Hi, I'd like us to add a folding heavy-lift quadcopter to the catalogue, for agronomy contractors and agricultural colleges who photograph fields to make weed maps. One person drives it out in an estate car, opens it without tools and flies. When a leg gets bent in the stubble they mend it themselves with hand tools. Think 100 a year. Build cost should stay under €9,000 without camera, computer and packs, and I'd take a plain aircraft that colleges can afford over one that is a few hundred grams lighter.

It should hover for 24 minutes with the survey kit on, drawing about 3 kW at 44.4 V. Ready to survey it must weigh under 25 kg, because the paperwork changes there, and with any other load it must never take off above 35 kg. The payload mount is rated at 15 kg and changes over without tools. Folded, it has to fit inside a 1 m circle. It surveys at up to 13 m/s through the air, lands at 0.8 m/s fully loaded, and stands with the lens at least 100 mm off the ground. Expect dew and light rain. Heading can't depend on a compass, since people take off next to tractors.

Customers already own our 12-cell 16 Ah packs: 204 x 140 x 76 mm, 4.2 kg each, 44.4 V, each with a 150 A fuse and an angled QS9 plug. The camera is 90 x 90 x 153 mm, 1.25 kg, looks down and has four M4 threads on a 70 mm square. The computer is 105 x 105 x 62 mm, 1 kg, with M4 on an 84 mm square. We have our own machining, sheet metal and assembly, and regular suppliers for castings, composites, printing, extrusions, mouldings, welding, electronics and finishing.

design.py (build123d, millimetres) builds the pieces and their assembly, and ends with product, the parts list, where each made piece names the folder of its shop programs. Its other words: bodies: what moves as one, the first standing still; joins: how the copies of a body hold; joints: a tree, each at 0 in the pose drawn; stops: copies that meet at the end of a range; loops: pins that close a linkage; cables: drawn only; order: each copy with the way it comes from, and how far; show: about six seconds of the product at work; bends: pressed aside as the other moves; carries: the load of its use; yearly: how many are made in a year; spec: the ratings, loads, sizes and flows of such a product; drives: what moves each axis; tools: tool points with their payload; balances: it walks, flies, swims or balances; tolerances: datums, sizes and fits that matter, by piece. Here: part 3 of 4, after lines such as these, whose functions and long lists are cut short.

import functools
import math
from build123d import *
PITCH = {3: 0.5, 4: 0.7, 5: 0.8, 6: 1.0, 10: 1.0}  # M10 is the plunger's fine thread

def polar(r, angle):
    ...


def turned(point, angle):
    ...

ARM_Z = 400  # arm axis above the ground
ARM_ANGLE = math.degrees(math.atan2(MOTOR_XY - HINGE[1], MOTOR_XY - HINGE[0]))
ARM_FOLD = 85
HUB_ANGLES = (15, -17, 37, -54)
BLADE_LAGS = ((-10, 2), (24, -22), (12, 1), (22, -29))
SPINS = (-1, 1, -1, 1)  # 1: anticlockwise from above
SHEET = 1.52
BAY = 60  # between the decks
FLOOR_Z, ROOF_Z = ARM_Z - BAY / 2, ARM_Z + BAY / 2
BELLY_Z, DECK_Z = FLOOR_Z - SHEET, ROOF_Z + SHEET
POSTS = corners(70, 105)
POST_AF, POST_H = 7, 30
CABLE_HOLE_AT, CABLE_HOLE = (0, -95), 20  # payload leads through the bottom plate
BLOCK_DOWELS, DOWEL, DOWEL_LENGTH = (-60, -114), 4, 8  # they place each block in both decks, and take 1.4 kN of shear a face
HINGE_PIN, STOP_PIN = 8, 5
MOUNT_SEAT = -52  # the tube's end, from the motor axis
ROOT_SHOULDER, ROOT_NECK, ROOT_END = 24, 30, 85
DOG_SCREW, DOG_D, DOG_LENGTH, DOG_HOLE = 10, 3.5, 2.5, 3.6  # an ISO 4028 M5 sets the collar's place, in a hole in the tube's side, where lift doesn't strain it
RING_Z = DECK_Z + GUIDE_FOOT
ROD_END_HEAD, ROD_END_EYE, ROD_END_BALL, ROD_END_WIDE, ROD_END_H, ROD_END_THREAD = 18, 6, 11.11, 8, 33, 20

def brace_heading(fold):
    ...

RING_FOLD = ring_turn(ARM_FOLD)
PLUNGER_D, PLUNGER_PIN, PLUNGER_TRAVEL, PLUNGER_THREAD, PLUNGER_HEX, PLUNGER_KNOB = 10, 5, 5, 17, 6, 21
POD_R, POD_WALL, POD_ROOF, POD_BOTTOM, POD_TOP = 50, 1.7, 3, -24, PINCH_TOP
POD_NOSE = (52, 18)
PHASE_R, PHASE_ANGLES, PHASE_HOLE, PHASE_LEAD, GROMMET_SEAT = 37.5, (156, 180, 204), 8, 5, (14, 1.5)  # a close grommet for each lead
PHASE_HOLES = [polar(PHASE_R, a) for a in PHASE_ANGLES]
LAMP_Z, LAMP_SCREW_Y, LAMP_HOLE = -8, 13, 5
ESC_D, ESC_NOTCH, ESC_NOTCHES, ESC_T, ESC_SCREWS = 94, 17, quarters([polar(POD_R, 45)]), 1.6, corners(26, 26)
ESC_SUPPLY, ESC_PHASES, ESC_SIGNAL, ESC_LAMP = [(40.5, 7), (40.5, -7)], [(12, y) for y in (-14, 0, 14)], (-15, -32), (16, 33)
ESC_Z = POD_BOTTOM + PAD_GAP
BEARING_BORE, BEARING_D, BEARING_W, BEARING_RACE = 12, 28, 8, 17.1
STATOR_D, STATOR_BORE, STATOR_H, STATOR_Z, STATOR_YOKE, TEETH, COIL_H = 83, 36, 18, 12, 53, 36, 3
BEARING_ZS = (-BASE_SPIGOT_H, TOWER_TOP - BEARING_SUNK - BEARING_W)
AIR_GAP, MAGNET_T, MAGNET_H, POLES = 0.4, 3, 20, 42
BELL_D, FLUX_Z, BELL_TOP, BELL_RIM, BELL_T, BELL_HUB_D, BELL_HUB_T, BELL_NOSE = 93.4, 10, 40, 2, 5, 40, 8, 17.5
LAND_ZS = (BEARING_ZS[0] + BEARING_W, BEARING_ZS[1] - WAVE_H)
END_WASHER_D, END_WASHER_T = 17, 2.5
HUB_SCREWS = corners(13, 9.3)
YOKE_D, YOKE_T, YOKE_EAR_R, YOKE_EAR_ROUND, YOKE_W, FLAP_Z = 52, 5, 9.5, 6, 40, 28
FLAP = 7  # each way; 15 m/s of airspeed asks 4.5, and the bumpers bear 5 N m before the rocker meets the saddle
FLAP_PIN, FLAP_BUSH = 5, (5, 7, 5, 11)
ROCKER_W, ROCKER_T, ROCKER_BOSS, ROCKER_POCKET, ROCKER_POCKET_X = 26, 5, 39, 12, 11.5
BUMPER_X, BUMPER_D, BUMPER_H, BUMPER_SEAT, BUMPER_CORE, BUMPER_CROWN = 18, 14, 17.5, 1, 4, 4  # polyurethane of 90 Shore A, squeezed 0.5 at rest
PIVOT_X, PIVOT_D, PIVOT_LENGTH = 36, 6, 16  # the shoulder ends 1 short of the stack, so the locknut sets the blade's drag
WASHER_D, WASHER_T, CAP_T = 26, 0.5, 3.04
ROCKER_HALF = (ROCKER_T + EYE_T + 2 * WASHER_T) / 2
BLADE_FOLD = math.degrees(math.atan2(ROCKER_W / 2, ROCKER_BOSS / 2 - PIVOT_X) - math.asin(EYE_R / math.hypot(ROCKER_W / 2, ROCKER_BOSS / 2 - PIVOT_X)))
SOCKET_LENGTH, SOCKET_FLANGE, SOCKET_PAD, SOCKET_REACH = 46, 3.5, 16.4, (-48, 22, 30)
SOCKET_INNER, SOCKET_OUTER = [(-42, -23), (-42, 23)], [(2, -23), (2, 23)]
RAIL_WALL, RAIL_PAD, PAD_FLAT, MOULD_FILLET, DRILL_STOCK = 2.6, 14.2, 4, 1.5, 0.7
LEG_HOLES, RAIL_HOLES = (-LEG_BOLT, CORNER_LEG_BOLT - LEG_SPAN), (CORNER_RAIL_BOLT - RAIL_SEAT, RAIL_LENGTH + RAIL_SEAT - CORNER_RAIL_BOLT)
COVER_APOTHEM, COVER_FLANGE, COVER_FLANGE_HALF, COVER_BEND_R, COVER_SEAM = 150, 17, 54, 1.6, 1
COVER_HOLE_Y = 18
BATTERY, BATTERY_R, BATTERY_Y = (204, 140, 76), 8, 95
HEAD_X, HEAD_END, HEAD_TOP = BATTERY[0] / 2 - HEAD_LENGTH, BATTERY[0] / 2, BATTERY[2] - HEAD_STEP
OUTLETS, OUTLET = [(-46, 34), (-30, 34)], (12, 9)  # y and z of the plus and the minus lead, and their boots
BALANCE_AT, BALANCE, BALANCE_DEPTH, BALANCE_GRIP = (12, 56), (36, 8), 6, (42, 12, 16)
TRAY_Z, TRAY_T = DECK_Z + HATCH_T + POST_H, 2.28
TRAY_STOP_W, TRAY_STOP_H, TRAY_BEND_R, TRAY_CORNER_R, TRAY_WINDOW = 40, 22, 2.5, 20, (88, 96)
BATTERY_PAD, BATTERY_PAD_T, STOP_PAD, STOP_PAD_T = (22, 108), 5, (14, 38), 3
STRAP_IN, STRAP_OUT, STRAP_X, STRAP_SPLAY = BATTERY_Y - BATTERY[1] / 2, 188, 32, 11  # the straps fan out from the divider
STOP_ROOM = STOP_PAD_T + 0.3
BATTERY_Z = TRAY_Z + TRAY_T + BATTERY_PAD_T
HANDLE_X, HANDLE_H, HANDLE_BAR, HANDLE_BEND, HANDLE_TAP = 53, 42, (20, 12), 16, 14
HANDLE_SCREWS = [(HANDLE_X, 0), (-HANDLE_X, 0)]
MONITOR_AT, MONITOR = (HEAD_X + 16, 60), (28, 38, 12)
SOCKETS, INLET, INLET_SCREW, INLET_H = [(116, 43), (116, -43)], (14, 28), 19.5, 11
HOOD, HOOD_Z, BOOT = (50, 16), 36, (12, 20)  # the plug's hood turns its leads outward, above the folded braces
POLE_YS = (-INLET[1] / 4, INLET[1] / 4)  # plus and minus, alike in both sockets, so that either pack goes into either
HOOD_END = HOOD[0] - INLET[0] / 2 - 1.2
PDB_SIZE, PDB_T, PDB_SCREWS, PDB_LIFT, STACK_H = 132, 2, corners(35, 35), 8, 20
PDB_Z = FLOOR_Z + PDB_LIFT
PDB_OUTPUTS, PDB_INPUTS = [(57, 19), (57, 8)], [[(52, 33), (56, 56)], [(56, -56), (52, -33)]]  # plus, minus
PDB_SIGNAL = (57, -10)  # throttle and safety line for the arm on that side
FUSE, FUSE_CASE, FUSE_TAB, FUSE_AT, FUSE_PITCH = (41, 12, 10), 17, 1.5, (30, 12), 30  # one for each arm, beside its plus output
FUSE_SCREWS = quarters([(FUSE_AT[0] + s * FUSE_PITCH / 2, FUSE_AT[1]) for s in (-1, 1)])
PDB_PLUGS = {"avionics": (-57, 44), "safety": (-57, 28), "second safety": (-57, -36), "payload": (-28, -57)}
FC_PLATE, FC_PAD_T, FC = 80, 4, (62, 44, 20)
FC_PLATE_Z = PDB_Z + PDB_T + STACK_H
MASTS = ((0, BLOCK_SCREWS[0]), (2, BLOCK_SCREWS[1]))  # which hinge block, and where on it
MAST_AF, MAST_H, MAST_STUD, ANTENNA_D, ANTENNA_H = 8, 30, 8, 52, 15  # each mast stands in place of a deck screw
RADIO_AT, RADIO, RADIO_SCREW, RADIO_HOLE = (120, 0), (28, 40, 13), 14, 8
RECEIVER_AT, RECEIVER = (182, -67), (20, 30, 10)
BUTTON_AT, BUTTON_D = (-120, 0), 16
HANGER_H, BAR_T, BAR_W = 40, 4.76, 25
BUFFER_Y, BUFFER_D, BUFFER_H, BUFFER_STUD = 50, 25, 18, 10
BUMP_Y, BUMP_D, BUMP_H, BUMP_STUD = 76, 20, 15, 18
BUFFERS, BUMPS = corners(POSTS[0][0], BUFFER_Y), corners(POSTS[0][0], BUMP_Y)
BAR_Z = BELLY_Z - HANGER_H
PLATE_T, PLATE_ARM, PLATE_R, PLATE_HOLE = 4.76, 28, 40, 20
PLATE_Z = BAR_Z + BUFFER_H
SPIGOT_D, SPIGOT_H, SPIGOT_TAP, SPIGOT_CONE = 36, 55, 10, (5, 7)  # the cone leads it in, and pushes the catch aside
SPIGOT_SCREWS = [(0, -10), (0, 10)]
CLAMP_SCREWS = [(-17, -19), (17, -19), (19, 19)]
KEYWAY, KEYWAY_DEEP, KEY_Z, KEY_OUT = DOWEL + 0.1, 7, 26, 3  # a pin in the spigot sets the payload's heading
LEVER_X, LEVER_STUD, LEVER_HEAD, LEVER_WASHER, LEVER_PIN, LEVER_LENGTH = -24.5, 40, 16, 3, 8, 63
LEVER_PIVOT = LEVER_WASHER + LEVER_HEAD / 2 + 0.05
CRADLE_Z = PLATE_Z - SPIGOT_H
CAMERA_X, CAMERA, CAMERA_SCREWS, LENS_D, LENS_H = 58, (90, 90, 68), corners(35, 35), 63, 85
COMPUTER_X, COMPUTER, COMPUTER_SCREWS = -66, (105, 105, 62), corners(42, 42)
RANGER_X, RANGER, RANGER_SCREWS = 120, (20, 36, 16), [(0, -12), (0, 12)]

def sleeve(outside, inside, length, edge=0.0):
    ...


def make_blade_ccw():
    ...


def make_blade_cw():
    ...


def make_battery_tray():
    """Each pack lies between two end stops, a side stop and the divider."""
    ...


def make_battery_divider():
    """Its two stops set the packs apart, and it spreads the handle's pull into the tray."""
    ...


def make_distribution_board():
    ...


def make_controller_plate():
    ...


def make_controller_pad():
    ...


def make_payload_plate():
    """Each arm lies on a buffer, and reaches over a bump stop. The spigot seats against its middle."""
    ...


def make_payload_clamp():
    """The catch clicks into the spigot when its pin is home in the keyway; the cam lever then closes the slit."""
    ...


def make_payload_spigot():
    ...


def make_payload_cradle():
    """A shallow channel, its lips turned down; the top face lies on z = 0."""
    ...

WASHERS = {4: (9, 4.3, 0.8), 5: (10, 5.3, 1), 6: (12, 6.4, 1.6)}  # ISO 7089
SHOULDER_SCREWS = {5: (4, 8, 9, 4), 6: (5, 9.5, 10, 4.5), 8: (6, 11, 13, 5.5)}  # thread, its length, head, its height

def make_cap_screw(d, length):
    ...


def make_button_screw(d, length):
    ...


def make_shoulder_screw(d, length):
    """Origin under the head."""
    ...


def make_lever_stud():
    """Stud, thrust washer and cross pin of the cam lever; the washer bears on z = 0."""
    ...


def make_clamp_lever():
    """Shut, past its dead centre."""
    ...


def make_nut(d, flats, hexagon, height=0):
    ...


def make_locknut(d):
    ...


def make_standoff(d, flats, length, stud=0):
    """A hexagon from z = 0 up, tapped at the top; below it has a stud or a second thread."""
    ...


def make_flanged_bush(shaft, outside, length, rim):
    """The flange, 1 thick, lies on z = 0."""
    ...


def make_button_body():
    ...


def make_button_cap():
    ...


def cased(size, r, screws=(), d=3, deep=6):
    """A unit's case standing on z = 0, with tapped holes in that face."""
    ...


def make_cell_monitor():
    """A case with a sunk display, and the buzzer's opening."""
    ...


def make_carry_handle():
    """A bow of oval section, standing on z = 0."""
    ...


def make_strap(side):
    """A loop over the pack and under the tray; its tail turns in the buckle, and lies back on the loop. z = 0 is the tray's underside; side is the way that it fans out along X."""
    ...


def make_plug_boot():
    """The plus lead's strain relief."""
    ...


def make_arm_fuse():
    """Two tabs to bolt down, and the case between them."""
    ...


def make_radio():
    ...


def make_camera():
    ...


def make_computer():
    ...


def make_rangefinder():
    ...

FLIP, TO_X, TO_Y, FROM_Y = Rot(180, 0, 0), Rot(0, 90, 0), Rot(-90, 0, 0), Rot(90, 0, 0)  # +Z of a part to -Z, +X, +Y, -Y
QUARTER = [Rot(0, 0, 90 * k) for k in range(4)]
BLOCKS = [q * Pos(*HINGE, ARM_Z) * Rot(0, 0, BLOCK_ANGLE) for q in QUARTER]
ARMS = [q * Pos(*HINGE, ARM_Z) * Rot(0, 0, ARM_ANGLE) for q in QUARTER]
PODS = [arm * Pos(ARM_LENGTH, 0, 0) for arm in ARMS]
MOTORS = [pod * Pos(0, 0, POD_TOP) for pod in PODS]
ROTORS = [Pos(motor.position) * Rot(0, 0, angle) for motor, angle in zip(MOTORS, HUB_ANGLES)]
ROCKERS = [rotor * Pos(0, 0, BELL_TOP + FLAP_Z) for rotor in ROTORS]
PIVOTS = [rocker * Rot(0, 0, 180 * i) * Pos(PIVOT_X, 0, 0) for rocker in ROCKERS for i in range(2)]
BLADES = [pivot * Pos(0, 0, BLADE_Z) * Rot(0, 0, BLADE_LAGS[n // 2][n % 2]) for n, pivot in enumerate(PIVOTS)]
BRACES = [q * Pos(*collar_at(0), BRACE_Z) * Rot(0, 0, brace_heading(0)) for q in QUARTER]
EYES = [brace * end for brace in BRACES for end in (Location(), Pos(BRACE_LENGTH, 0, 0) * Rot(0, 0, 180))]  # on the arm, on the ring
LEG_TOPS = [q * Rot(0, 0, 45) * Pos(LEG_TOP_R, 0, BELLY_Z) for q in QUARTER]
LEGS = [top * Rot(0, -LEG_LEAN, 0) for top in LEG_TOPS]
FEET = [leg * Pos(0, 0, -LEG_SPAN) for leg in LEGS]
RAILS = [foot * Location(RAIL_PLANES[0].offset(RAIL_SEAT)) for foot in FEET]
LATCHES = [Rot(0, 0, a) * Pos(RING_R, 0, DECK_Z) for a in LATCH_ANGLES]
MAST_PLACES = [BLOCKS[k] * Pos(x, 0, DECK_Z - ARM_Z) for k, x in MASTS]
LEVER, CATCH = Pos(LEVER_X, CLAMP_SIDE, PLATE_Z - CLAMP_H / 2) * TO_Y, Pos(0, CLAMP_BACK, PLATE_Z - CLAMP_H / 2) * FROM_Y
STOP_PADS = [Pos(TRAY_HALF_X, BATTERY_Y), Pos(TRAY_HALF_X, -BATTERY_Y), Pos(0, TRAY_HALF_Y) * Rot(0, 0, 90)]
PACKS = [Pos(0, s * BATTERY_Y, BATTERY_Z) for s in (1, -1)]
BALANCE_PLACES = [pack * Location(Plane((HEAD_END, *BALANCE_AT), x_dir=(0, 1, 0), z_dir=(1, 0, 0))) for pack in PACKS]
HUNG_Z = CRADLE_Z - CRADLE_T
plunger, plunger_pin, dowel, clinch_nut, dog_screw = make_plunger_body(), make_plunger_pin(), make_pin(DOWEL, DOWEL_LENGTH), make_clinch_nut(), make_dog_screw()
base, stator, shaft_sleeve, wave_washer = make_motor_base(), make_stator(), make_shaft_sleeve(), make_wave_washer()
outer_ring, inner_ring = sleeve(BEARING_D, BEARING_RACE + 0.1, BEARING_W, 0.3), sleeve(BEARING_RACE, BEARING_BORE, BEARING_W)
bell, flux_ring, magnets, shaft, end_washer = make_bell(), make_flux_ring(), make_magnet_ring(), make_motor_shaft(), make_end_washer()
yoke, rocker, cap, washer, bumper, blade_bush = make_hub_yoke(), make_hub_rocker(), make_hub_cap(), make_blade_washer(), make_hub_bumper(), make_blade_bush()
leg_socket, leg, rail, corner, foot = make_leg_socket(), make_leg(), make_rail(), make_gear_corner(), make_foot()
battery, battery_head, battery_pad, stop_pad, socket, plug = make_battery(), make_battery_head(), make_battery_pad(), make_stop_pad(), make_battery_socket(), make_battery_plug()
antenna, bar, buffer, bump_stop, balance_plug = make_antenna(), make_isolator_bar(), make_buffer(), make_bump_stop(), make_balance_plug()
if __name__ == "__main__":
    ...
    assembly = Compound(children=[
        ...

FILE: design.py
        *[m * Pos(0, 0, LAND_ZS[1]) * wave_washer for m in MOTORS],  # Wave washer
        *[r * Pos(0, 0, z) * inner_ring for r in ROTORS for z in BEARING_ZS],  # Bearing inner ring
        *[r * Pos(0, 0, BEARING_ZS[0] + BEARING_W) * shaft_sleeve for r in ROTORS],  # Shaft sleeve
        *[r * bell for r in ROTORS],  # Bell
        *[r * Pos(0, 0, FLUX_Z) * flux_ring for r in ROTORS],  # Flux ring
        *[r * Pos(0, 0, STATOR_Z + (STATOR_H - MAGNET_H) / 2) * magnets for r in ROTORS],  # Magnet ring
        *[r * shaft for r in ROTORS],  # Motor shaft
        *[r * Pos(0, 0, BEARING_ZS[0] - END_WASHER_T) * end_washer for r in ROTORS],  # End washer
        *[r * Pos(0, 0, BEARING_ZS[0] - END_WASHER_T) * FLIP * make_cap_screw(5, 12) for r in ROTORS],  # End screw
        *[r * Pos(0, 0, BELL_TOP) * yoke for r in ROTORS],  # Hub yoke
        *[r * Pos(*at, BELL_TOP + YOKE_T) * make_cap_screw(3, 12) for r in ROTORS for at in HUB_SCREWS],  # Hub screw
        *[r * Pos(s * BUMPER_X, 0, BELL_TOP + YOKE_T - BUMPER_SEAT) * bumper for r in ROTORS for s in (1, -1)],  # Hub bumper
        *[r * Pos(0, YOKE_W / 2, 0) * TO_Y * make_shoulder_screw(FLAP_PIN, YOKE_W) for r in ROCKERS],  # Flap pin
        *[r * Pos(0, -YOKE_W / 2, 0) * FROM_Y * sleeve(*WASHERS[4]) for r in ROCKERS],  # Flap washer
        *[r * Pos(0, -YOKE_W / 2 - WASHERS[4][2], 0) * FROM_Y * make_locknut(4) for r in ROCKERS],  # Flap nut
        *[r * rocker for r in ROCKERS],  # Hub rocker
        *[r * way * Pos(0, 0, ROCKER_W / 2) * make_flanged_bush(*FLAP_BUSH) for r in ROCKERS for way in (TO_Y, FROM_Y)],  # Flap bush
        *[r * Pos(0, 0, ROCKER_HALF) * cap for r in ROCKERS],  # Hub cap
        *[p * Pos(0, 0, z) * washer for p in PIVOTS for z in (ROCKER_T - ROCKER_HALF, ROCKER_HALF - WASHER_T)],  # Blade washer
        *[p * Pos(0, 0, ROCKER_HALF + CAP_T) * make_shoulder_screw(PIVOT_D, PIVOT_LENGTH) for p in PIVOTS],  # Blade bolt
        *[p * Pos(0, 0, -ROCKER_HALF) * FLIP * sleeve(*WASHERS[5]) for p in PIVOTS],  # Pivot washer
        *[p * Pos(0, 0, -ROCKER_HALF - WASHERS[5][2]) * FLIP * make_locknut(5) for p in PIVOTS],  # Blade nut
        *[b * make_blade_cw() for n, b in enumerate(BLADES) if SPINS[n // 2] < 0],  # Blade CW
        *[b * make_blade_ccw() for n, b in enumerate(BLADES) if SPINS[n // 2] > 0],  # Blade CCW
        *[b * blade_bush for b in BLADES],  # Blade bush
        *[at * leg_socket for at in LEGS],  # Leg socket
        *[t * Pos(*p, -SOCKET_FLANGE) * FLIP * make_button_screw(4, 12) for t in LEG_TOPS for p in SOCKET_INNER],  # Flange screw
        *[t * Pos(*p, SHEET) * make_button_screw(4, 12) for t in LEG_TOPS for p in SOCKET_OUTER],  # Socket screw
        *[t * Pos(*p, -SOCKET_FLANGE) * FLIP * make_locknut(4) for t in LEG_TOPS for p in SOCKET_OUTER],  # Socket nut
        *[at * leg for at in LEGS],  # Leg
        *[at * Pos(0, SOCKET_PAD, z) * TO_Y * make_button_screw(4, 40) for at in LEGS for z in LEG_HOLES],  # Leg bolt
        *[at * Pos(0, -SOCKET_PAD, z) * FROM_Y * make_locknut(4) for at in LEGS for z in LEG_HOLES],  # Leg nut
        *[f * corner for f in FEET],  # Gear corner
        *[at * rail for at in RAILS],  # Rail
        *[at * Pos(-RAIL_PAD, 0, z) * TO_X * FLIP * make_button_screw(4, 35) for at in RAILS for z in RAIL_HOLES],  # Rail bolt
        *[at * Pos(RAIL_PAD, 0, z) * TO_X * make_locknut(4) for at in RAILS for z in RAIL_HOLES],  # Rail nut
        *[f * foot for f in FEET],  # Foot
        Pos(0, 0, TRAY_Z) * make_battery_tray(),  # Battery tray-1
        *[Pos(*p, TRAY_Z + TRAY_T) * make_button_screw(4, 10) for p in POSTS],  # Tray screw
        *[Rot(0, 0, a) * Pos(s * POSTS[0][0], BATTERY_Y, TRAY_Z + TRAY_T) * battery_pad for a in (0, 180) for s in (1, -1)],  # Battery pad
        *[Rot(0, 0, a) * at * Pos(TRAY_BEND_R - STOP_PAD_T, 0, TRAY_Z + TRAY_STOP_H - STOP_PAD[0] / 2) * TO_X * stop_pad for a in (0, 180) for at in STOP_PADS],  # Stop pad
        Pos(0, 0, TRAY_Z + TRAY_T) * make_battery_divider(),  # Battery divider-1
        *[Rot(0, 0, a) * Pos(0, STRAP_IN - STOP_ROOM, TRAY_Z + TRAY_T + TRAY_STOP_H - STOP_PAD[0] / 2) * Rot(0, 0, 90) * TO_X * stop_pad for a in (0, 180)],  # Divider pad
        Pos(0, 0, TRAY_Z + 2 * TRAY_T) * make_carry_handle(),  # Carry handle-1
        *[Pos(*p, TRAY_Z) * FLIP * make_button_screw(5, 16) for p in HANDLE_SCREWS],  # Divider screw
        *[at * battery for at in PACKS],  # Battery
        *[at * battery_head for at in PACKS],  # Battery head
        *[Rot(0, 0, a) * Pos(0, 0, TRAY_Z) * make_strap(1) for a in (0, 180)],  # Battery strap
        *[Rot(0, 0, a) * Pos(0, 0, TRAY_Z) * make_strap(-1) for a in (0, 180)],  # Second battery strap
        BALANCE_PLACES[0] * balance_plug,  # Blue balance plug-1
        BALANCE_PLACES[1] * balance_plug,  # Green balance plug-1
        Pos(*MONITOR_AT, BATTERY_Z + HEAD_TOP) * make_cell_monitor(),  # Cell monitor-1
        *[Pos(*p, ROOF_Z) * socket for p in SOCKETS],  # Battery socket
        *[Pos(x, y + s * INLET_SCREW, DECK_Z) * make_button_screw(3, 6) for x, y in SOCKETS for s in (-1, 1)],  # Inlet screw
        *[Pos(*p, ROOF_Z) * plug for p in SOCKETS],  # Battery plug
        *[Pos(x + HOOD_END, y + POLE_YS[0], ROOF_Z + HOOD_Z) * TO_X * make_plug_boot() for x, y in SOCKETS],  # Plug boot
        *[Pos(*p, FLOOR_Z) * make_standoff(3, 5.5, PDB_LIFT) for p in PDB_SCREWS],  # Board post
        *[Pos(*p, BELLY_Z) * FLIP * make_button_screw(3, 5) for p in PDB_SCREWS],  # Post screw
        Pos(0, 0, PDB_Z) * make_distribution_board(),  # Distribution board-1
        *[q * Pos(*FUSE_AT, PDB_Z + PDB_T) * make_arm_fuse() for q in QUARTER],  # Arm fuse
        *[Pos(*p, PDB_Z) * FLIP * make_button_screw(5, 12) for p in FUSE_SCREWS],  # Fuse screw
        *[Pos(*p, PDB_Z + PDB_T + FUSE_TAB) * make_locknut(5) for p in FUSE_SCREWS],  # Fuse nut
        *[Pos(*p, PDB_Z + PDB_T) * make_standoff(3, 5.5, STACK_H, 6) for p in PDB_SCREWS],  # Stack post
        Pos(0, 0, FC_PLATE_Z) * make_controller_plate(),  # Controller plate-1
        *[Pos(*p, FC_PLATE_Z + SHEET) * make_button_screw(3, 8) for p in PDB_SCREWS],  # Stack screw
        Pos(0, 0, FC_PLATE_Z + SHEET) * make_controller_pad(),  # Controller pad-1
        Pos(0, 0, FC_PLATE_Z + SHEET + FC_PAD_T) * cased(FC, 5),  # Flight controller-1
        *[at * make_standoff(5, MAST_AF, MAST_H, MAST_STUD) for at in MAST_PLACES],  # Antenna mast
        *[at * Pos(0, 0, MAST_H) * antenna for at in MAST_PLACES],  # Satellite antenna
        Pos(*RADIO_AT, DECK_Z) * make_radio(),  # Telemetry radio-1
        *[Pos(RADIO_AT[0], s * RADIO_SCREW, ROOF_Z) * FLIP * make_button_screw(3, 6) for s in (-1, 1)],  # Radio screw
        Pos(*RECEIVER_AT, FLOOR_Z) * cased(RECEIVER, 3),  # Receiver-1
        Pos(*BUTTON_AT, DECK_Z) * make_button_body(),  # Safety switch-1
        Pos(*BUTTON_AT, DECK_Z) * make_button_cap(),  # Safety button-1
        Pos(*BUTTON_AT, ROOF_Z) * FLIP * make_nut(BUTTON_D, 18, 3),  # Switch nut-1
        *[Pos(s * POSTS[0][0], 0, BAR_Z) * bar for s in (1, -1)],  # Isolator bar
        *[Pos(*p, BAR_Z - BAR_T) * FLIP * make_button_screw(4, 12) for p in POSTS],  # Bar screw
        *[Pos(*p, BAR_Z) * buffer for p in BUFFERS],  # Buffer
        *[Pos(*p, BAR_Z - BAR_T) * FLIP * make_locknut(4) for p in BUFFERS],  # Lower buffer nut
        *[Pos(*p, BAR_Z) * bump_stop for p in BUMPS],  # Bump stop
        *[Pos(*p, BAR_Z - BAR_T) * FLIP * make_locknut(6) for p in BUMPS],  # Bump stop nut
        Pos(0, 0, PLATE_Z) * make_payload_plate(),  # Payload plate-1
        *[Pos(*p, PLATE_Z + PLATE_T) * make_locknut(4) for p in BUFFERS],  # Upper buffer nut
        Pos(0, 0, PLATE_Z) * make_payload_clamp(),  # Payload clamp-1
        *[Pos(*p, PLATE_Z + PLATE_T) * make_button_screw(4, 12) for p in CLAMP_SCREWS],  # Clamp screw
        LEVER * make_lever_stud(),  # Lever stud-1
        LEVER * make_clamp_lever(),  # Clamp lever-1
        CATCH * plunger,  # Catch body-1
        CATCH * plunger_pin,  # Catch pin-1
        Pos(0, 0, CRADLE_Z) * make_payload_spigot(),  # Payload spigot-1
        Pos(SPIGOT_D / 2 + KEY_OUT - DOWEL_LENGTH, 0, PLATE_Z - KEY_Z) * TO_X * dowel,  # Key pin-1
        Pos(0, 0, CRADLE_Z) * make_payload_cradle(),  # Payload cradle-1
        *[Pos(*p, HUNG_Z) * FLIP * make_button_screw(5, 10) for p in SPIGOT_SCREWS],  # Spigot screw
        Pos(CAMERA_X, 0, HUNG_Z) * FLIP * make_camera(),  # Camera-1
        *[Pos(CAMERA_X + x, y, CRADLE_Z) * make_button_screw(4, 8) for x, y in CAMERA_SCREWS],  # Camera screw
        Pos(COMPUTER_X, 0, HUNG_Z) * FLIP * make_computer(),  # Computer-1
        *[Pos(COMPUTER_X + x, y, CRADLE_Z) * make_button_screw(4, 8) for x, y in COMPUTER_SCREWS],  # Computer screw
        Pos(RANGER_X, 0, HUNG_Z) * FLIP * make_rangefinder(),  # Rangefinder-1
        *[Pos(RANGER_X + x, y, CRADLE_Z) * make_button_screw(3, 6) for x, y in RANGER_SCREWS],  # Rangefinder screw
    ])


# ---- The product

AL6061, AL7075, AL5052, BLACK, MATT = "aluminium 6061-T6", "aluminium 7075-T6", "aluminium 5052-H32", "#232429 anodised", "#1c1d20 plastic"
Z, MINUS_Z = [0, 0, 1], [0, 0, -1]
FOUR = range(4)


def of(name, k, each=1):
    """The copies of a piece that belong to the k-th of its sets."""
    return [f"{name}-{k * each + i + 1}" for i in range(each)]


def one(name, k=0):
    return f"{name}-{k + 1}"


def spot(place, x=0.0, y=0.0, z=0.0):
    return [round(v, 3) for v in (place * Pos(x, y, z)).position]


def way(place, x, y, z):
    return [round(v, 6) for v in (place * Pos(x, y, z)).position - place.position]


def made(name, material, finish, **more):
    return {name: {"folder": name.lower().replace(" ", "_"), "material": material, "finish": finish, **more}}

def unit(name, sold_as, material, finish, grams, **more):
    return {name: {"bought": sold_as, "material": material, "finish": finish, "grams": grams, **more}}


def standard(sold_as, *names):
    return {name: {"bought": sold_as, "finish": "stainless steel"} for name in names}


def thread(d, start, end, male=False, pitch=None):
    return {"male": male, "d": d, "pitch": pitch or PITCH[d], "from": list(start), "to": list(end)}


def taps(d, points, z0, z1):
    return [thread(d, (*p, z0), (*p, z1)) for p in points]


def shoulder_screw(name, d, length, grams):
    m, stud = SHOULDER_SCREWS[d][:2]
    return unit(name, f"shoulder screw {d} x {length}, M{m}, 12.9", "alloy steel 12.9", "blackened steel", grams, threads=[thread(m, (0, 0, -length), (0, 0, -length - stud), True)])


def standoff(name, d, length, stud, grams, material=AL6061, finish=BLACK):
    lower = thread(d, (0, 0, 0), (0, 0, -stud if stud else min(3 * d, length / 2)), bool(stud))
    upper = thread(d, (0, 0, length), (0, 0, length - min(3 * d, length if stud else length / 2)))
    return unit(name, f"{material.split()[0]} hexagon standoff M{d} x {length}" + (f", stud {stud}" if stud else ""), material, finish, grams, threads=[lower, upper])


MOTOR_SET = "frameless outrunner motor 83 x 18, 36 teeth, 42 poles, 115 rpm/V, 50 V 100 A"
PLUNGER, SPRUNG_PLUNGER = "index plunger M10x1, pin 5, travel 5, with rest position", "index plunger M10x1, pin 5, travel 5, spring return"
CAM_LEVER = "eccentric cam clamping lever 63, stud M6 x 40, self-locking, 4 kN"
PACK = "lithium polymer battery pack 12S 44.4 V 16 Ah 15 C, with protection board, 150 A fuse and thermistor"
STRAP, PLUG = "hook-and-loop battery strap 16 x 650 with buckle", "keyed two-pole anti-spark plug QS9, angled, 160 A continuous"
ROD_END = "rod end bearing, M5 stud, 5 mm ball bore, blackened"
SWITCH = "latching safety push button, two poles, gold contacts, red, 16 mm barrel, 24 V 3 A"

pieces = {
    **made("Bottom plate", AL7075, BLACK), **made("Top deck", AL7075, BLACK), **made("Hatch", AL7075, BLACK), **made("Hinge block", AL6061, BLACK),
    **made("Side cover", AL5052, BLACK), **made("Fold ring", AL6061, BLACK), **made("Ring guide", "acetal (POM)", MATT), **made("Latch holder", AL6061, BLACK),
    **made("Ring tab", AL6061, "#b8324a anodised"), **made("Arm root", AL6061, BLACK), **made("Arm tube", AL7075, BLACK), **made("Brace collar", AL6061, BLACK), **made("Brace rod", AL6061, BLACK),
    **made("Brace spacer", AL7075, BLACK), **made("Motor mount", AL6061, BLACK), **made("Heat sink", AL6061, BLACK),
    **made("Speed controller", "FR4", "green"), **made("Distribution board", "FR4", "green"),
    **made("Motor base", AL6061, BLACK), **made("Shaft sleeve", AL7075, "aluminium"), **made("Bell", AL6061, BLACK),
    **made("Flux ring", "mild steel S235", "#2a2c31 paint"), **made("Motor shaft", "stainless steel 420", "stainless steel"), **made("End washer", "stainless steel 303", "stainless steel"),
    **made("Hub yoke", AL6061, BLACK), **made("Hub rocker", AL7075, BLACK), **made("Hub cap", AL7075, BLACK), **made("Hub bumper", "TPU", "black rubber"),
    **made("Blade washer", "acetal (POM)", "white plastic"), **made("Blade bush", "phosphor bronze", "bronze"),
    **made("Blade CW", "PA6-GF30", "#262b36 plastic"), **made("Blade CCW", "PA6-GF30", "#262b36 plastic"),
    **made("Leg socket", "PA6-GF30", MATT), **made("Leg", AL6061, BLACK), **made("Rail", AL6061, BLACK), **made("Gear corner", "PA6-GF30", MATT), **made("Foot", "rubber EPDM", "black rubber"),
    **made("Battery tray", AL5052, BLACK), **made("Battery pad", "rubber EPDM", "black rubber"), **made("Stop pad", "rubber EPDM", "black rubber"),
    **made("Battery divider", AL5052, BLACK), **made("Divider pad", "rubber EPDM", "black rubber", folder="stop_pad"),
    **made("Controller plate", AL7075, BLACK), **made("Controller pad", "foam", "dark grey foam"),
    **made("Isolator bar", AL7075, BLACK), **made("Payload plate", AL7075, BLACK), **made("Payload clamp", AL6061, BLACK), **made("Payload spigot", AL6061, BLACK),
    **made("Payload cradle", AL5052, BLACK),
    **standard("ISO7380 M3x5", "Post screw", "Board screw"), **standard("ISO7380 M3x6", "Inlet screw", "Radio screw", "Rangefinder screw"),
    **standard("ISO7380 M3x8", "Lid screw", "Stack screw", "Lamp screw"),
    **standard("ISO7380 M4x8", "Locating screw", "Camera screw", "Computer screw", "Upper cover screw", "Lower cover screw"), **standard("ISO7380 M4x10", "Holder screw", "Tray screw"),
    **standard("ISO7380 M4x12", "Bar screw", "Clamp screw", "Socket screw", "Flange screw"), **standard("ISO7380 M4x20", "Guide screw"), **standard("ISO7380 M4x40", "Leg bolt"), **standard("ISO4762 M4x50", "Root bolt"),
    **standard("ISO7380 M5x8", "Belly screw", "Deck screw"), **standard("ISO7380 M5x10", "Spigot screw"), **standard("ISO7380 M5x20", "Brace screw"),
    **standard("ISO4762 M3x12", "Hub screw"), **standard("ISO4762 M4x10", "Motor screw"), **standard("ISO4762 M4x20", "Collar screw", "Pinch screw"),
    **standard("ISO4762 M5x12", "End screw"), **standard("ISO7380 M5x16", "Divider screw"), **standard("ISO7380 M4x35", "Rail bolt"), **standard("ISO10642 M3x10", "Tab screw"),
    **standard("ISO10511 M4", "Guide nut", "Root nut", "Flap nut", "Leg nut", "Rail nut", "Socket nut", "Upper buffer nut", "Lower buffer nut"),
    **standard("ISO7380 M5x12", "Fuse screw"), **standard("ISO7040 M5", "Blade nut", "Fuse nut"), **standard("ISO7040 M6", "Hinge nut", "Bump stop nut"),
    **standard("CLINCH M4", "Cover nut"), **standard("ISO2338 4x8", "Block dowel", "Key pin"),
    **standard("ISO4035 M5", "Jam nut"), **standard("BEARING 6001", "Bearing outer ring", "Bearing inner ring"),
    **standard("ISO7089 M4", "Flap washer"), **standard("ISO7089 M5", "Pivot washer"), **standard("ISO7089 M6", "Hinge washer"),
    **unit("Stop pin", "hardened dowel pin 5 m6 x 60, steel, DIN 6325", "hardened steel, 60 HRC", "ground steel", 9.2),
    **shoulder_screw("Hinge pin", HINGE_PIN, BAY, 31), **shoulder_screw("Flap pin", FLAP_PIN, YOKE_W, 8.7), **shoulder_screw("Blade bolt", PIVOT_D, PIVOT_LENGTH, 7.3),
    **standoff("Bay post", 4, BAY, 0, 6), **standoff("Antenna mast", 5, MAST_H, MAST_STUD, 12, "stainless steel 303", "blackened steel"),
    **standoff("Tray post", 4, POST_H, 8, 9.6, "stainless steel 303", "stainless steel"), **standoff("Hanger post", 4, HANGER_H, 8, 13, "stainless steel 303", "stainless steel"),
    **standoff("Board post", 3, PDB_LIFT, 0, 0.4), **standoff("Stack post", 3, STACK_H, 6, 1.4),
    **unit("Dog screw", "dog-point socket set screw M5 x 10, ISO 4028", "stainless steel 304", "stainless steel", 1.1, threads=[thread(5, (0, 0, DOG_SCREW - DOG_LENGTH), (0, 0, 0), True)]),
    **unit("Lever stud", CAM_LEVER, "zinc steel", "zinc steel", 20, threads=[thread(6, (0, 0, 0), (0, 0, -LEVER_STUD), True)]), **unit("Clamp lever", CAM_LEVER, "zinc", "black paint", 36),
    **unit("Thermal pad", "self-adhesive thermal gap pad 40 x 15 x 1.2, ceramic-filled silicone, 3 W/m K, 5 kV", "silicone", "grey rubber", 2),
    **unit("Hinge bush", "flanged plain bush 8 x 10 x 7.5, flange 15, plastic", "filled pa6 with solid lubricant", "dark grey plastic", 0.45),
    **unit("Flap bush", "flanged plain bush 5 x 7 x 5, flange 11, plastic", "filled pa6 with solid lubricant", "dark grey plastic", 0.22),
    **unit("Grommet", "rubber grommet for a 20 mm hole, 20 x 15, 1.5 mm panel", "rubber", "black rubber", 1.9, flexible=True),
    **unit("Pod grommet", "rubber grommet for an 8 mm hole, 8 x 5, 1.5 mm panel", "rubber", "black rubber", 0.5, flexible=True),
    **unit("Wave washer", "bearing preload wave washer for a 28 mm bore, 40 N", "spring steel", "bright steel", 0.5, flexible=True),
    **unit("Rod end", ROD_END, "zinc steel", "blackened steel", 9.2, threads=[thread(5, (ROD_END_H, 0, 0), (ROD_END_H - ROD_END_THREAD, 0, 0), True)]),
    **unit("Rod end ball", ROD_END, "bearing steel", "chrome", 3.8),
    **unit("Latch body", PLUNGER, "zinc steel", "zinc steel", 10, threads=[thread(PLUNGER_D, (0, 0, -1), (0, 0, -PLUNGER_THREAD), True)]),
    **unit("Latch pin", PLUNGER, "steel pin, blackened, with a pa6 knob", MATT, 10),
    **unit("Catch body", SPRUNG_PLUNGER, "zinc steel", "zinc steel", 10, threads=[thread(PLUNGER_D, (0, 0, -1), (0, 0, -PLUNGER_THREAD), True)]),
    **unit("Catch pin", SPRUNG_PLUNGER, "steel pin, blackened, with a pa6 knob", MATT, 10),
    **unit("Stator", MOTOR_SET, "electrical steel and copper", "copper", 350), **unit("Magnet ring", MOTOR_SET, "neodymium magnet", "nickel", 100),
    **unit("Buffer", "silicone gel vibration mount 25 x 18 M4, two studs 10 mm, 6 N/mm", "silicone", "grey rubber", 17,
           threads=[thread(4, (0, 0, 0), (0, 0, -BUFFER_STUD), True), thread(4, (0, 0, BUFFER_H), (0, 0, BUFFER_H + BUFFER_STUD), True)]),
    **unit("Bump stop", "rubber bump stop 20 x 15 M6, one stud 18 mm, 130 N/mm", "rubber", "black rubber", 12, threads=[thread(6, (0, 0, 0), (0, 0, -BUMP_STUD), True)]),
    **unit("Lamp", "LED navigation lamp 12 to 60 V 2 W", "PC", "#dfe6ea plastic", 10),
    **unit("Arm fuse", "bolt-down time-lag fuse 60 A 70 V DC, 41 x 12, two M5 holes 30 apart, 100 A for 3 s, opens within 1 s at 300 A", "copper and PA6", "white plastic", 6),
    **unit("Battery", PACK, "lithium polymer", "#414b60 plastic", 4000), **unit("Battery head", PACK, "PC-ABS V0", "#171c22 plastic", 200),
    **unit("Battery strap", STRAP, "fabric", "#8d9bb5 fabric", 14, flexible=True), **unit("Second battery strap", STRAP, "fabric", "#8d9bb5 fabric", 14, flexible=True),
    **unit("Carry handle", "bow handle 106, oval, with two M5 brass nuts, 1 kN", "PA6-GF30", "#55565b plastic", 45, threads=taps(5, HANDLE_SCREWS, 0, HANDLE_TAP)),
    **unit("Cell monitor", "cell voltage monitor for two balance leads, with display, buzzer and serial output, 60 V 0.3 W", "ASA", "white plastic", 14),
    **unit("Blue balance plug", "keyed 13-pole balance plug 60 V 3 A, blue", "PA6", "#5cb4f5 plastic", 7),
    **unit("Green balance plug", "keyed 13-pole balance plug 60 V 3 A, green", "PA6", "#4c8a68 plastic", 7),
    **unit("Battery socket", "keyed two-pole panel socket QS9, 160 A continuous, with two M3 brass nuts", "PA6", MATT, 24, threads=taps(3, [(0, INLET_SCREW), (0, -INLET_SCREW)], 0, -5)),
    **unit("Battery plug", PLUG, "PA6", MATT, 34), **unit("Plug boot", PLUG, "silicone", "#c22a48 rubber", 1.5),
    **unit("Flight controller", "flight controller 5 V 3 W, cased, three inertial sensors, two barometers", "aluminium and FR4", "dark grey paint", 70),
    **unit("Satellite antenna", "RTK satellite receiver with antenna and compass 5 V 1 W", "ASA", "white plastic", 45, threads=[thread(5, (0, 0, 0), (0, 0, -7), True)]),
    **unit("Telemetry radio", "telemetry radio 868 MHz 5 V 2 W with whip aerial", "aluminium and FR4", MATT, 35, threads=taps(3, [(0, RADIO_SCREW), (0, -RADIO_SCREW)], 0, 6)),
    **unit("Receiver", "remote control receiver 2.4 GHz 5 V 0.5 W", "ABS", "#2f7fd0 plastic", 10),
    **unit("Safety switch", SWITCH, "stainless steel 304", "stainless steel", 13.7, threads=[thread(BUTTON_D, (0, 0, 0), (0, 0, -15), True, 1)]),
    **unit("Safety button", SWITCH, "stainless steel 304", "#c0281e plastic", 2.3),
    **unit("Switch nut", SWITCH, "nickel brass", "nickel", 2.4, threads=[thread(BUTTON_D, (0, 0, 0), (0, 0, 3), False, 1)]),
    **unit("Camera", "aerial survey camera 100 megapixel with 80 mm lens, 24 V 12 W", "aluminium and glass", "black paint", 1250, threads=taps(4, CAMERA_SCREWS, 0, 8)),
    **unit("Computer", "embedded vision computer 24 V 24 W, finned case", "aluminium and FR4", "dark grey paint", 1000, threads=taps(4, COMPUTER_SCREWS, 0, 8)),
    **unit("Rangefinder", "lidar rangefinder 5 V 0.6 W", "ABS", MATT, 12, threads=taps(3, RANGER_SCREWS, 0, 6)),
}


def blade_copy(n):
    return one("Blade CCW" if SPINS[n // 2] > 0 else "Blade CW", n // 4 * 2 + n % 2)


def eye_parts(n):
    return [one(name, n) for name in ("Rod end ball", "Brace spacer", "Brace screw")]


def sets(k, **counts):
    return [copy for name, each in counts.items() for copy in of(name.replace("_", " "), k, each)]


bodies = {"frame": ["Bottom plate-1"], "ring": ["Fold ring-1", "Ring tab-1", *of("Tab screw", 0, 2), *(c for k in FOUR for c in eye_parts(2 * k + 1))], "button": ["Safety button-1"],
          "lever": ["Clamp lever-1"], "catch": ["Catch pin-1"]}
for k in range(2):
    bodies[f"latch {k + 1}"] = of("Latch pin", k)
for k in FOUR:
    bodies[f"arm {k + 1}"] = eye_parts(2 * k) + sets(
        k, Arm_root=1, Hinge_bush=2, Arm_tube=1, Root_bolt=1, Root_nut=1, Brace_collar=1, Dog_screw=1, Collar_screw=1, Motor_mount=1, Pinch_screw=2, Locating_screw=1, Pod_grommet=3, Lamp=1,
        Lamp_screw=2, Heat_sink=1, Lid_screw=4, Thermal_pad=2, Speed_controller=1, Board_screw=4, Motor_base=1, Motor_screw=4, Stator=1, Bearing_outer_ring=2, Wave_washer=1)
    bodies[f"brace {k + 1}"] = sets(k, Brace_rod=1, Rod_end=2, Jam_nut=2)
    bodies[f"rotor {k + 1}"] = sets(k, Bell=1, Flux_ring=1, Magnet_ring=1, Motor_shaft=1, Bearing_inner_ring=2, Shaft_sleeve=1, End_washer=1, End_screw=1, Hub_yoke=1, Hub_screw=4,
                                    Hub_bumper=2, Flap_pin=1, Flap_washer=1, Flap_nut=1)
    bodies[f"rocker {k + 1}"] = sets(k, Hub_rocker=1, Flap_bush=2, Hub_cap=1, Blade_washer=4, Blade_bolt=2, Pivot_washer=2, Blade_nut=2)
for n in range(8):
    bodies[f"blade {n + 1}"] = [blade_copy(n), one("Blade bush", n)]

# Screws in tapped metal go in with medium thread locker, and nuts are self-locking or jammed. Root, leg and rail bolts cross hollow tubes, and are only nipped up.
# Pads, receiver and cell monitor stick by double-sided tape (glue), plugs hold by their sprung contacts (press), straps close by hook and loop (tie)
joins = [["Controller pad-1", "Controller plate-1", "glue"], ["Flight controller-1", "Controller pad-1", "glue"], ["Receiver-1", "Bottom plate-1", "glue"],
         ["Payload spigot-1", "Payload clamp-1", "clamp"], *([one("Battery plug", k), one("Battery socket", k), "press"] for k in range(2)),
         *([one("Battery head", k), one("Battery", k), "glue"] for k in range(2)),  # bonded to the case by the pack's maker
         ["Cell monitor-1", "Battery head-1", "glue"], ["Blue balance plug-1", "Battery head-1", "press"], ["Green balance plug-1", "Battery head-2", "press"],
         *([copy, "Battery divider-1", "glue"] for copy in of("Divider pad", 0, 2)),
         ["Key pin-1", "Payload spigot-1", "press"], *([copy, "Battery tray-1", "glue"] for copy in of("Stop pad", 0, 6)), *([one("Blade bush", n), blade_copy(n), "overmould"] for n in range(8))]
for k in FOUR:
    joins += [[one(a, k), one(b, k), how] for a, b, how in (
        ("Stop pin", "Hinge block", "press"), ("Arm tube", "Arm root", "glue"), ("Brace collar", "Arm tube", "clamp"), ("Motor mount", "Arm tube", "clamp"),
        ("Stator", "Motor base", "glue"), ("Motor shaft", "Bell", "press"), ("Flux ring", "Bell", "glue"), ("Magnet ring", "Flux ring", "glue"),
        ("Foot", "Gear corner", "press"))]
    joins += [[copy, one(b, k), how] for a, each, b, how in (
        ("Hinge bush", 2, "Arm root", "press"), ("Flap bush", 2, "Hub rocker", "press"), ("Hub bumper", 2, "Hub yoke", "glue"),
        ("Block dowel", 4, "Hinge block", "press"), ("Cover nut", 12, "Side cover", "press"), ("Thermal pad", 2, "Heat sink", "glue")) for copy in of(a, k, each)]
    joins.append([one("Bearing outer ring", 2 * k), one("Motor base", k), "glue"])  # the lower one; the upper slides in its seat, on the wave washer
    joins += [[one("Battery pad", k), "Battery tray-1", "glue"], [one(("Battery strap", "Second battery strap")[k % 2], k // 2), one("Battery", k // 2), "tie"]]

# For folding, each hub stands across its arm, both blades lie back along it, and the latches are drawn.
STOW_SPLAY = 9
STOWED = {"latch 1": PLUNGER_TRAVEL, "latch 2": PLUNGER_TRAVEL}
for k in FOUR:
    STOWED[f"rotor {k + 1}"] = (ARM_ANGLE + 90 * k + 90 + STOW_SPLAY - HUB_ANGLES[k]) % 360
    STOWED.update({f"blade {2 * k + i + 1}": side * 90 - BLADE_LAGS[k][i] for i, side in enumerate((1, -1))})
BRACE_SWING = [brace_heading(fold) - brace_heading(0) - fold for fold in range(ARM_FOLD + 1)]


def hinge(name, on, place, axis=Z, **more):
    return {"name": name, "type": "hinge", "on": on, "moves": name, "at": spot(place), "axis": axis, **more}


joints = [hinge("ring", "frame", Pos(0, 0, RING_Z), range=[0, RING_FOLD], after=STOWED, holds_by=["Latch pin-1", "Fold ring-1"]),
          {"name": "button", "type": "slide", "on": "frame", "moves": "button", "at": [*BUTTON_AT, DECK_Z], "axis": MINUS_Z, "range": [0, 2.5]},
          *({"name": f"latch {k + 1}", "type": "slide", "on": "frame", "moves": f"latch {k + 1}", "at": spot(at), "axis": Z, "range": [0, PLUNGER_TRAVEL]} for k, at in enumerate(LATCHES)),
          {"name": "catch", "type": "slide", "on": "frame", "moves": "catch", "at": spot(CATCH), "axis": way(CATCH, 0, 0, 1), "range": [0, PLUNGER_TRAVEL]},
          hinge("lever", "frame", LEVER * Pos(0, 0, LEVER_PIVOT), range=[0, 90], holds_by=["Lever stud-1", "Clamp lever-1"])]
stops, loops, drives, bends = [{"joint": "ring", "at": at, "between": ["Fold ring-1", one("Ring guide", n)]} for n, at in enumerate((0, RING_FOLD))], [], [], []
for k in FOUR:
    arm, brace, rotor, flap = (f"{name} {k + 1}" for name in ("arm", "brace", "rotor", "rocker"))
    joints += [hinge(arm, "frame", ARMS[k], range=[0, ARM_FOLD], after=STOWED), hinge(brace, arm, BRACES[k], range=[min(BRACE_SWING), 0], after=STOWED), hinge(rotor, arm, ROTORS[k]),
               hinge(flap, rotor, ROCKERS[k], way(ROCKERS[k], 0, 1, 0), range=[-FLAP, FLAP], holds_by=[one("Hub bumper", 2 * k), one("Hub rocker", k)])]
    loops.append({"between": [brace, "ring"], "at": spot(EYES[2 * k + 1]), "axis": Z})
    stops += [{"joint": arm, "at": at, "between": [one("Arm root", k), one("Stop pin", k)]} for at in (0, ARM_FOLD)]
    stops += [{"joint": flap, "at": at, "between": [one("Hub rocker", k), one("Hub yoke", k)]} for at in (-FLAP, FLAP)]
    bends += [[copy, one("Hub rocker", k)] for copy in of("Hub bumper", k, 2)]
    drives.append({"joint": rotor, "by": [one("Stator", k), one("Magnet ring", k)], "rated": 4, "peak": 8, "speed": 24000, "brake": False})  # 0.083 N m/A; 4,000 rpm, of 5,100 without load
    for n, lag in zip((2 * k, 2 * k + 1), BLADE_LAGS[k]):
        ends = [-BLADE_FOLD - lag, BLADE_FOLD - lag]
        joints.append(hinge(f"blade {n + 1}", flap, BLADES[n], range=ends, holds_by=[one("Blade washer", 2 * n), blade_copy(n)]))
        stops += [{"joint": f"blade {n + 1}", "at": at, "between": [blade_copy(n), one("Hub rocker", k)]} for at in ends]


def lead(d, finish, *points):
    return {"d": d, "finish": finish, "through": list(points)}


def via(body, place, at, heading=None):
    return [body, spot(place, *at), *([way(place, *heading)] if heading else [])]


def arm_lead(k, d, finish, start, y, z, twist, *in_pod):
    """From the distribution board through cover, hinge block and root to the pod. In the block the supply pair is twisted, for the compass above it.
    A loose coil in the tube holds 25 mm of slack; folding takes 10."""
    q, arm, step, r = QUARTER[k], f"arm {k + 1}", 35, 10
    pair = [via("frame", BLOCKS[k], (x, middle + 1.8 * y + dy, dz), (1, slope, 0))
            for (x, middle, slope), (dy, dz) in zip(((-100, 7, -0.5), (-78, 0, -0.2), (-56, -2, 0), (-34, -4, -0.2)), (turned((0, z), 90 * i) for i in range(1, 5)))]
    coil = [via(arm, ARMS[k], (ROOT_END + step * (i + 1), *polar(r, twist + 90 * i)), (step, *polar(r * math.pi / 2, twist + 90 * (i + 1)))) for i in range(8)]
    return lead(d, finish, via("frame", q, (*start, PDB_TOP), Z), via("frame", q, (*start, ARM_Z), Z), via("frame", q, (start[0] + 20, start[1], ARM_Z + 20), (1, 0, 0)),
                via("frame", q, (COVER_APOTHEM - 8, COVER_HOLE_Y + y, ARM_Z + z), (1, 0, 0)), via("frame", q, (COVER_APOTHEM + 8, COVER_HOLE_Y + y, ARM_Z + z), (1, 0, 0)),
                *pair, via(arm, ARMS[k], (4, -14 + y, z), (1, 0.1, 0)),
                via(arm, ARMS[k], (ROOT_NECK + 6, -8 + y / 2, 1.6 * z), (1, 0, 0)), via(arm, ARMS[k], (ROOT_END - 15, -8 + y / 2, 1.6 * z), (1, 0, 0)), *coil,
                *(via(arm, PODS[k], *p) for p in in_pod))


def service_loop(r, z, *angles):
    """A lead's way round the inside of the pod: long enough to lower the lid and pull the plugs."""
    return [((*polar(r, a), z), (*polar(1, a + math.copysign(90, angles[-1] - angles[0])), 0)) for a in angles]


# Rails. VBAT: two 12S packs in parallel, 44.4 V (50.4 V full), 68 A hovering, 240 A for seconds at full thrust; each has its 150 A fuse, a 160 A plug and 8 AWG leads
#   to 8 mm bullet contacts (200 A) on the distribution board. Each pod's lamp hangs on VBAT by a fuse of its own.
#   5 V 3 A from its U1: flight controller, and through that both satellite antennas, radio, receiver and rangefinder. Heading comes from the two antennas' baseline; the compasses are its reserve.
#   24 V 2 A from its U2: computer, and through that the camera. Each converter has its own fuse.
#   12 V 0.5 A from U5 of each speed controller: its gate drivers and its processor. U5 runs while either pole of the safety switch, each on its own cable and plug,
#   grounds the safety line, and rides through a break of 0.6 s. With the switch open no MOSFET can conduct, and navigation stays live.
# Motors 1 to 4: the speed controller in the same pod (60 A in the phases at full thrust, limited to 100 A by its shunts), by three 10 AWG leads. It has VBAT by two 10 AWG leads, the plus through its 60 A fuse on the distribution board;
#   all five end in 6 mm bullet contacts (120 A), plus and minus of opposite gender. One signal cable brings throttle and safety line, and on the throttle wire
#   (two-way DShot) takes back speed, current and temperature, from which the flight controller counts the charge used. There is no brake or encoder: it brakes electrically and reads the back EMF.
# Cells: a balance lead from each pack to the cell monitor, which they also supply, and a serial lead from that to the radio.
# Payload: one cable from the flight controller to the computer (serial link and the satellites' time pulse), one to the camera (trigger and exposure signal), one to the rangefinder.
#   These three and the computer's 24 V cable each part by hand, at a sealed push-pull coupling below the bottom plate.
RED, SLEEVED, WORLD, PDB_TOP = "red rubber", "black rubber", Location(), PDB_Z + PDB_T
FC_Z = FC_PLATE_Z + SHEET + FC_PAD_T + FC[2] / 2


def fixed(d, finish, *points):
    return lead(d, finish, *(via("frame", WORLD, *p) for p in points))


def through_belly(x, y):
    return [((CABLE_HOLE_AT[0] + x, CABLE_HOLE_AT[1] + y, z), MINUS_Z) for z in (FLOOR_Z + 6, BELLY_Z - 10)]


cables = []
for k in FOUR:
    arm, pod, top = f"arm {k + 1}", PODS[k], ESC_Z + ESC_T
    for finish, start, z, twist, lane, (x, y) in zip((RED, SLEEVED), PDB_OUTPUTS, (3, -3), (130, 235), (24, 31), ESC_SUPPLY):
        cables.append(arm_lead(k, 5, finish, start, 0, z, twist, ((MOUNT_SEAT, z, 3), (1, 0, 0)), ((-40, z, 3), (1, -0.2, 0)), *service_loop(lane, 3, 250, 295), ((x, y, -14), MINUS_Z), ((x, y, top), MINUS_Z)))
    cables.append(arm_lead(k, 3, SLEEVED, PDB_SIGNAL, 4, 0, 350, ((MOUNT_SEAT, -9, 0), (1, -0.2, 0)), ((-32, -22, 0), (1, -0.9, 0)), ((*ESC_SIGNAL, top), MINUS_Z)))
    loops_in_pod = (service_loop(36, 10, 115, 75, 35), service_loop(22, 10, 140, 110), service_loop(36, 11, 245, 280))
    for hole, loop, (x, y) in zip(PHASE_HOLES, loops_in_pod, (ESC_PHASES[1], ESC_PHASES[2], ESC_PHASES[0])):
        points = [((*hole, POD_TOP + STATOR_Z - COIL_H), MINUS_Z), ((*hole, POD_TOP - POD_ROOF - 1), MINUS_Z), *loop, ((x, y, -14), MINUS_Z), ((x, y, top), MINUS_Z)]
        cables.append(lead(PHASE_LEAD, SLEEVED, *(via(arm, pod, *p) for p in points)))
    cables.append(lead(2, SLEEVED, via(arm, pod, (*ESC_LAMP, top), Z), via(arm, pod, (22, 20, LAMP_Z), (0.5, -1, 0)), via(arm, pod, (POD_R - 8, 0, LAMP_Z), (1, 0, 0)), via(arm, pod, (POD_NOSE[0], 0, LAMP_Z), (1, 0, 0))))
PACK_LEADS = [  # each pack's plus and minus lead, on their way from its head to the plug
    [[((150, 46, 508), (1, -0.1, 0)), ((186, 40, 506), (1, -0.1, -0.3)), ((202, 37, 484), (0, -0.1, -1))], [((140, 66, 505), (1, 0, 0)), ((174, 63, 502), (1, -0.2, -0.4)), ((188, 56, 483), (0, -0.2, -1))]],
    [[((150, -132, 494), (1, 0.5, -0.3)), ((188, -102, 480), (0.8, 1, -0.4)), ((200, -72, 469), (0, 1, -0.2))], [((140, -114, 500), (1, 0.7, -0.2)), ((172, -88, 492), (0.9, 1, -0.3)), ((186, -58, 481), (0, 1, -0.5))]]]
for (x, y), inputs, pack, routes in zip(SOCKETS, PDB_INPUTS, PACKS, PACK_LEADS):
    for finish, dy, pad, outlet, route in zip((RED, SLEEVED), POLE_YS, inputs, OUTLETS, routes):
        pin = y + dy
        cables += [fixed(6, SLEEVED, (spot(pack, HEAD_END + OUTLET[1], *outlet), (1, 0, 0)), *route, *(((x + HOOD_END + out, pin, ROOF_Z + HOOD_Z), (-1, 0, 0)) for out in (BOOT[1], 0)[finish != RED:])),
                   fixed(6, finish, ((x, pin, ROOF_Z - 10), MINUS_Z), ((x - 20, pin, ARM_Z), (-1, 0, 0)), ((pad[0] + 18, pad[1], ARM_Z + 12), (-1, 0, 0)), ((*pad, PDB_TOP), MINUS_Z))]
MONITOR_Z, MONITOR_END = BATTERY_Z + HEAD_TOP + MONITOR[2] / 2, MONITOR_AT[1] - MONITOR[1] / 2
cables += [
    fixed(3, SLEEVED, (spot(BALANCE_PLACES[0], -BALANCE_GRIP[0] / 2, 0, 10), (0, -1, 0)), ((124, 68, MONITOR_Z - 12), (0.4, -0.6, 1)), ((MONITOR_AT[0] + MONITOR[0] / 2, MONITOR_AT[1], MONITOR_Z), (-1, 0, 0))),
    fixed(4, "#4c8a68 rubber", (spot(BALANCE_PLACES[1], BALANCE_GRIP[0] / 2, 0, 8), (0, 1, 0)), ((HEAD_END + 8, 0, MONITOR_Z - 8), (0, 1, 0.2)), ((MONITOR_AT[0] + 8, MONITOR_END, MONITOR_Z), (0, 1, 0))),
    fixed(4, "#7a5560 rubber", ((MONITOR_AT[0] - 6, MONITOR_END, MONITOR_Z), (0, -1, 0)), ((92, 8, MONITOR_Z - 12), (0.7, -0.6, -0.6)), ((130, 8, 520), (1, 0, -0.3)), ((162, -2, 490), (0, -0.3, -1)),
          ((RADIO_AT[0] + 14, -11, 466), (-1, -0.1, -0.7)), ((RADIO_AT[0] + 4, -12, DECK_Z + RADIO[2]), MINUS_Z))]
for (k, x), place in zip(MASTS, MAST_PLACES):
    q = QUARTER[k]
    cables.append(lead(3, SLEEVED, via("frame", place, (0, 16, MAST_H), MINUS_Z), via("frame", q, (204, 78, ROOF_Z - 4), (-0.3, 0, -1)),
                       via("frame", q, (182, 42, ARM_Z), (-0.6, -1, 0)), via("frame", q, (COVER_APOTHEM + 6, COVER_HOLE_Y - 4.5, ARM_Z), (-1, 0, 0)),
                       via("frame", q, (COVER_APOTHEM - 8, COVER_HOLE_Y - 4.5, ARM_Z), (-1, 0, 0)), via("frame", q, (FC[0] / 2, 14, FC_Z), (-1, 0, 0))))
cables += [
    fixed(3, SLEEVED, ((*PDB_PLUGS["avionics"], PDB_TOP), Z), ((-52, 20, FC_Z - 6), (0.3, -1, 0.4)), ((-FC[0] / 2, 4, FC_Z), (1, 0, 0))),
    *(fixed(3, SLEEVED, ((*PDB_PLUGS[plug], PDB_TOP), Z), ((-78, s * 24, PDB_TOP + 16), (-1, -s * 0.3, 0)), ((-106, s * 8, PDB_TOP), (-1, -s * 0.3, 0)), ((BUTTON_AT[0], s * 2, DECK_Z - 33), Z))
      for plug, s in (("safety", 1), ("second safety", -1))),
    fixed(3, SLEEVED, ((*RADIO_AT, DECK_Z), MINUS_Z), ((RADIO_AT[0] - 18, 0, FC_Z), (-1, 0, 0)), ((FC[0] / 2, 0, FC_Z), (-1, 0, 0))),
    fixed(2, SLEEVED, ((RECEIVER_AT[0], RECEIVER_AT[1] + RECEIVER[1] / 2, FLOOR_Z + 5), (0, 1, 0)), ((172, -32, FLOOR_Z + 14), (-0.5, 0.6, 1)), ((158, -22, ARM_Z - 6), (-0.6, 1, 0.3)),
          ((157, -2, ARM_Z - 4), (0.2, 1, 0)), ((COVER_APOTHEM + 2, COVER_HOLE_Y - 4, ARM_Z - 4), (-1, 0, 0)), ((FC[0] / 2, -14, FC_Z), (-1, 0, 0))),
    *(fixed(1.2, SLEEVED, ((RECEIVER_AT[0] + RECEIVER[0] / 2, RECEIVER_AT[1] + dy, FLOOR_Z + 6), (1, 0, 0)), ((RECEIVER_AT[0] + 66, RECEIVER_AT[1] + 5 * dy - 28, FLOOR_Z), (1, -0.4, -0.1))) for dy in (-10, -4)),
    fixed(5, SLEEVED, ((*PDB_PLUGS["payload"], PDB_TOP), Z), ((-17, -76, PDB_TOP + 22), (0.5, -1, 0)), *through_belly(-4, 0), ((-40, -110, HUNG_Z - 10), (-1, 0, -1)),
          ((COMPUTER_X - 12, -COMPUTER[1] / 2, HUNG_Z - 32), (0, 1, 0))),
    fixed(3, SLEEVED, ((-4, -FC[1] / 2, FC_Z), (0, -1, 0)), *through_belly(0, 4.5), ((-26, -92, HUNG_Z - 6), (-0.6, 0, -1)), ((COMPUTER_X + 22, -COMPUTER[1] / 2, HUNG_Z - 32), (0, 1, 0))),
    fixed(3, SLEEVED, ((4, -FC[1] / 2, FC_Z), (0, -1, 0)), *through_belly(4, 2), ((26, -90, HUNG_Z - 8), (0.6, 0, -1)), ((CAMERA_X - 16, -CAMERA[1] / 2, HUNG_Z - 36), (0, 1, 0))),
    fixed(3, SLEEVED, ((12, -FC[1] / 2, FC_Z), (0, -1, 0)), *through_belly(3.5, -3), ((70, -98, HUNG_Z - 22), (1, 0, -0.2)), ((RANGER_X, -56, HUNG_Z - 22), (0, 1, 0.2)),
          ((RANGER_X, -RANGER[1] / 2, HUNG_Z - 8), (0, 1, 0))),
    fixed(4, SLEEVED, ((COMPUTER_X + 24, COMPUTER[1] / 2, HUNG_Z - 32), (0, 1, 0)), ((0, 84, HUNG_Z - 34), (1, 0, 0)), ((CAMERA_X - 16, CAMERA[1] / 2, HUNG_Z - 36), (0, -1, 0))),
]


def put(copies, heading=None, travel=0):
    return {"put": copies if isinstance(copies, list) else [copies], **({"from": list(heading), "travel": travel} if heading else {})}


def group(name, *steps):
    return {"group": name, "steps": list(steps)}


def every(name, count):
    return of(name, 0, count)


def motor_steps(k):
    rings = list(zip(of("Bearing outer ring", k, 2), of("Bearing inner ring", k, 2)))
    return [group(f"bell {k + 1}", put(of("Bell", k)), put(of("Motor shaft", k), Z, 50), put(of("Flux ring", k), MINUS_Z, 50), put(of("Magnet ring", k), MINUS_Z, 40)),
            group(f"motor {k + 1}", put(of("Motor base", k)), put(of("Stator", k), Z, 30), put(list(rings[0]), MINUS_Z, 15),
                  put(of("Shaft sleeve", k), Z, 30), put(of("Wave washer", k), Z, 15), put(list(rings[1]), Z, 15), put(f"@bell {k + 1}", Z, 50),
                  put(of("End washer", k), MINUS_Z, 10), put(of("End screw", k), MINUS_Z, 20)),
            group(f"lid {k + 1}", put(of("Heat sink", k)), put(of("Thermal pad", k, 2), Z, 10), put(of("Speed controller", k), Z, 10), put(of("Board screw", k, 4), Z, 15))]


def arm_steps(k):
    out, left = way(ARMS[k], 1, 0, 0), way(ARMS[k], 0, 1, 0)
    upper, lower = of("Hinge bush", k, 2)
    return group(f"arm {k + 1}", put(of("Arm root", k)), put(upper, Z, 12), put(lower, MINUS_Z, 12), put(of("Arm tube", k), out, 65), put(of("Root bolt", k), Z, 55),
                 put(of("Root nut", k), MINUS_Z, 12), put(of("Brace collar", k), out, 320), put(of("Dog screw", k), left, 30), put(of("Collar screw", k), left, 35),
                 put(of("Motor mount", k), out, 50),
                 put(of("Locating screw", k), MINUS_Z, 15), put(of("Pinch screw", k, 2), left, 35), put(of("Pod grommet", k, 3), Z, 12), put(f"@motor {k + 1}", Z, 25),
                 put(of("Motor screw", k, 4), MINUS_Z, 65), put(of("Lamp", k), out, 10), put(of("Lamp screw", k, 2), out, 30), put(f"@lid {k + 1}", MINUS_Z, 15), put(of("Lid screw", k, 4), MINUS_Z, 18))


def brace_steps(k):
    steps = [put(of("Brace rod", k))]
    for n in (2 * k, 2 * k + 1):
        steps += [group(f"rod end {n + 1}", put([one("Rod end", n), one("Rod end ball", n)]), put(one("Jam nut", n), way(EYES[n], 1, 0, 0), 20)), put(f"@rod end {n + 1}", way(EYES[n], -1, 0, 0), 18)]
    return [s for s in steps if "group" in s] + [group(f"brace {k + 1}", *(s for s in steps if "put" in s))]
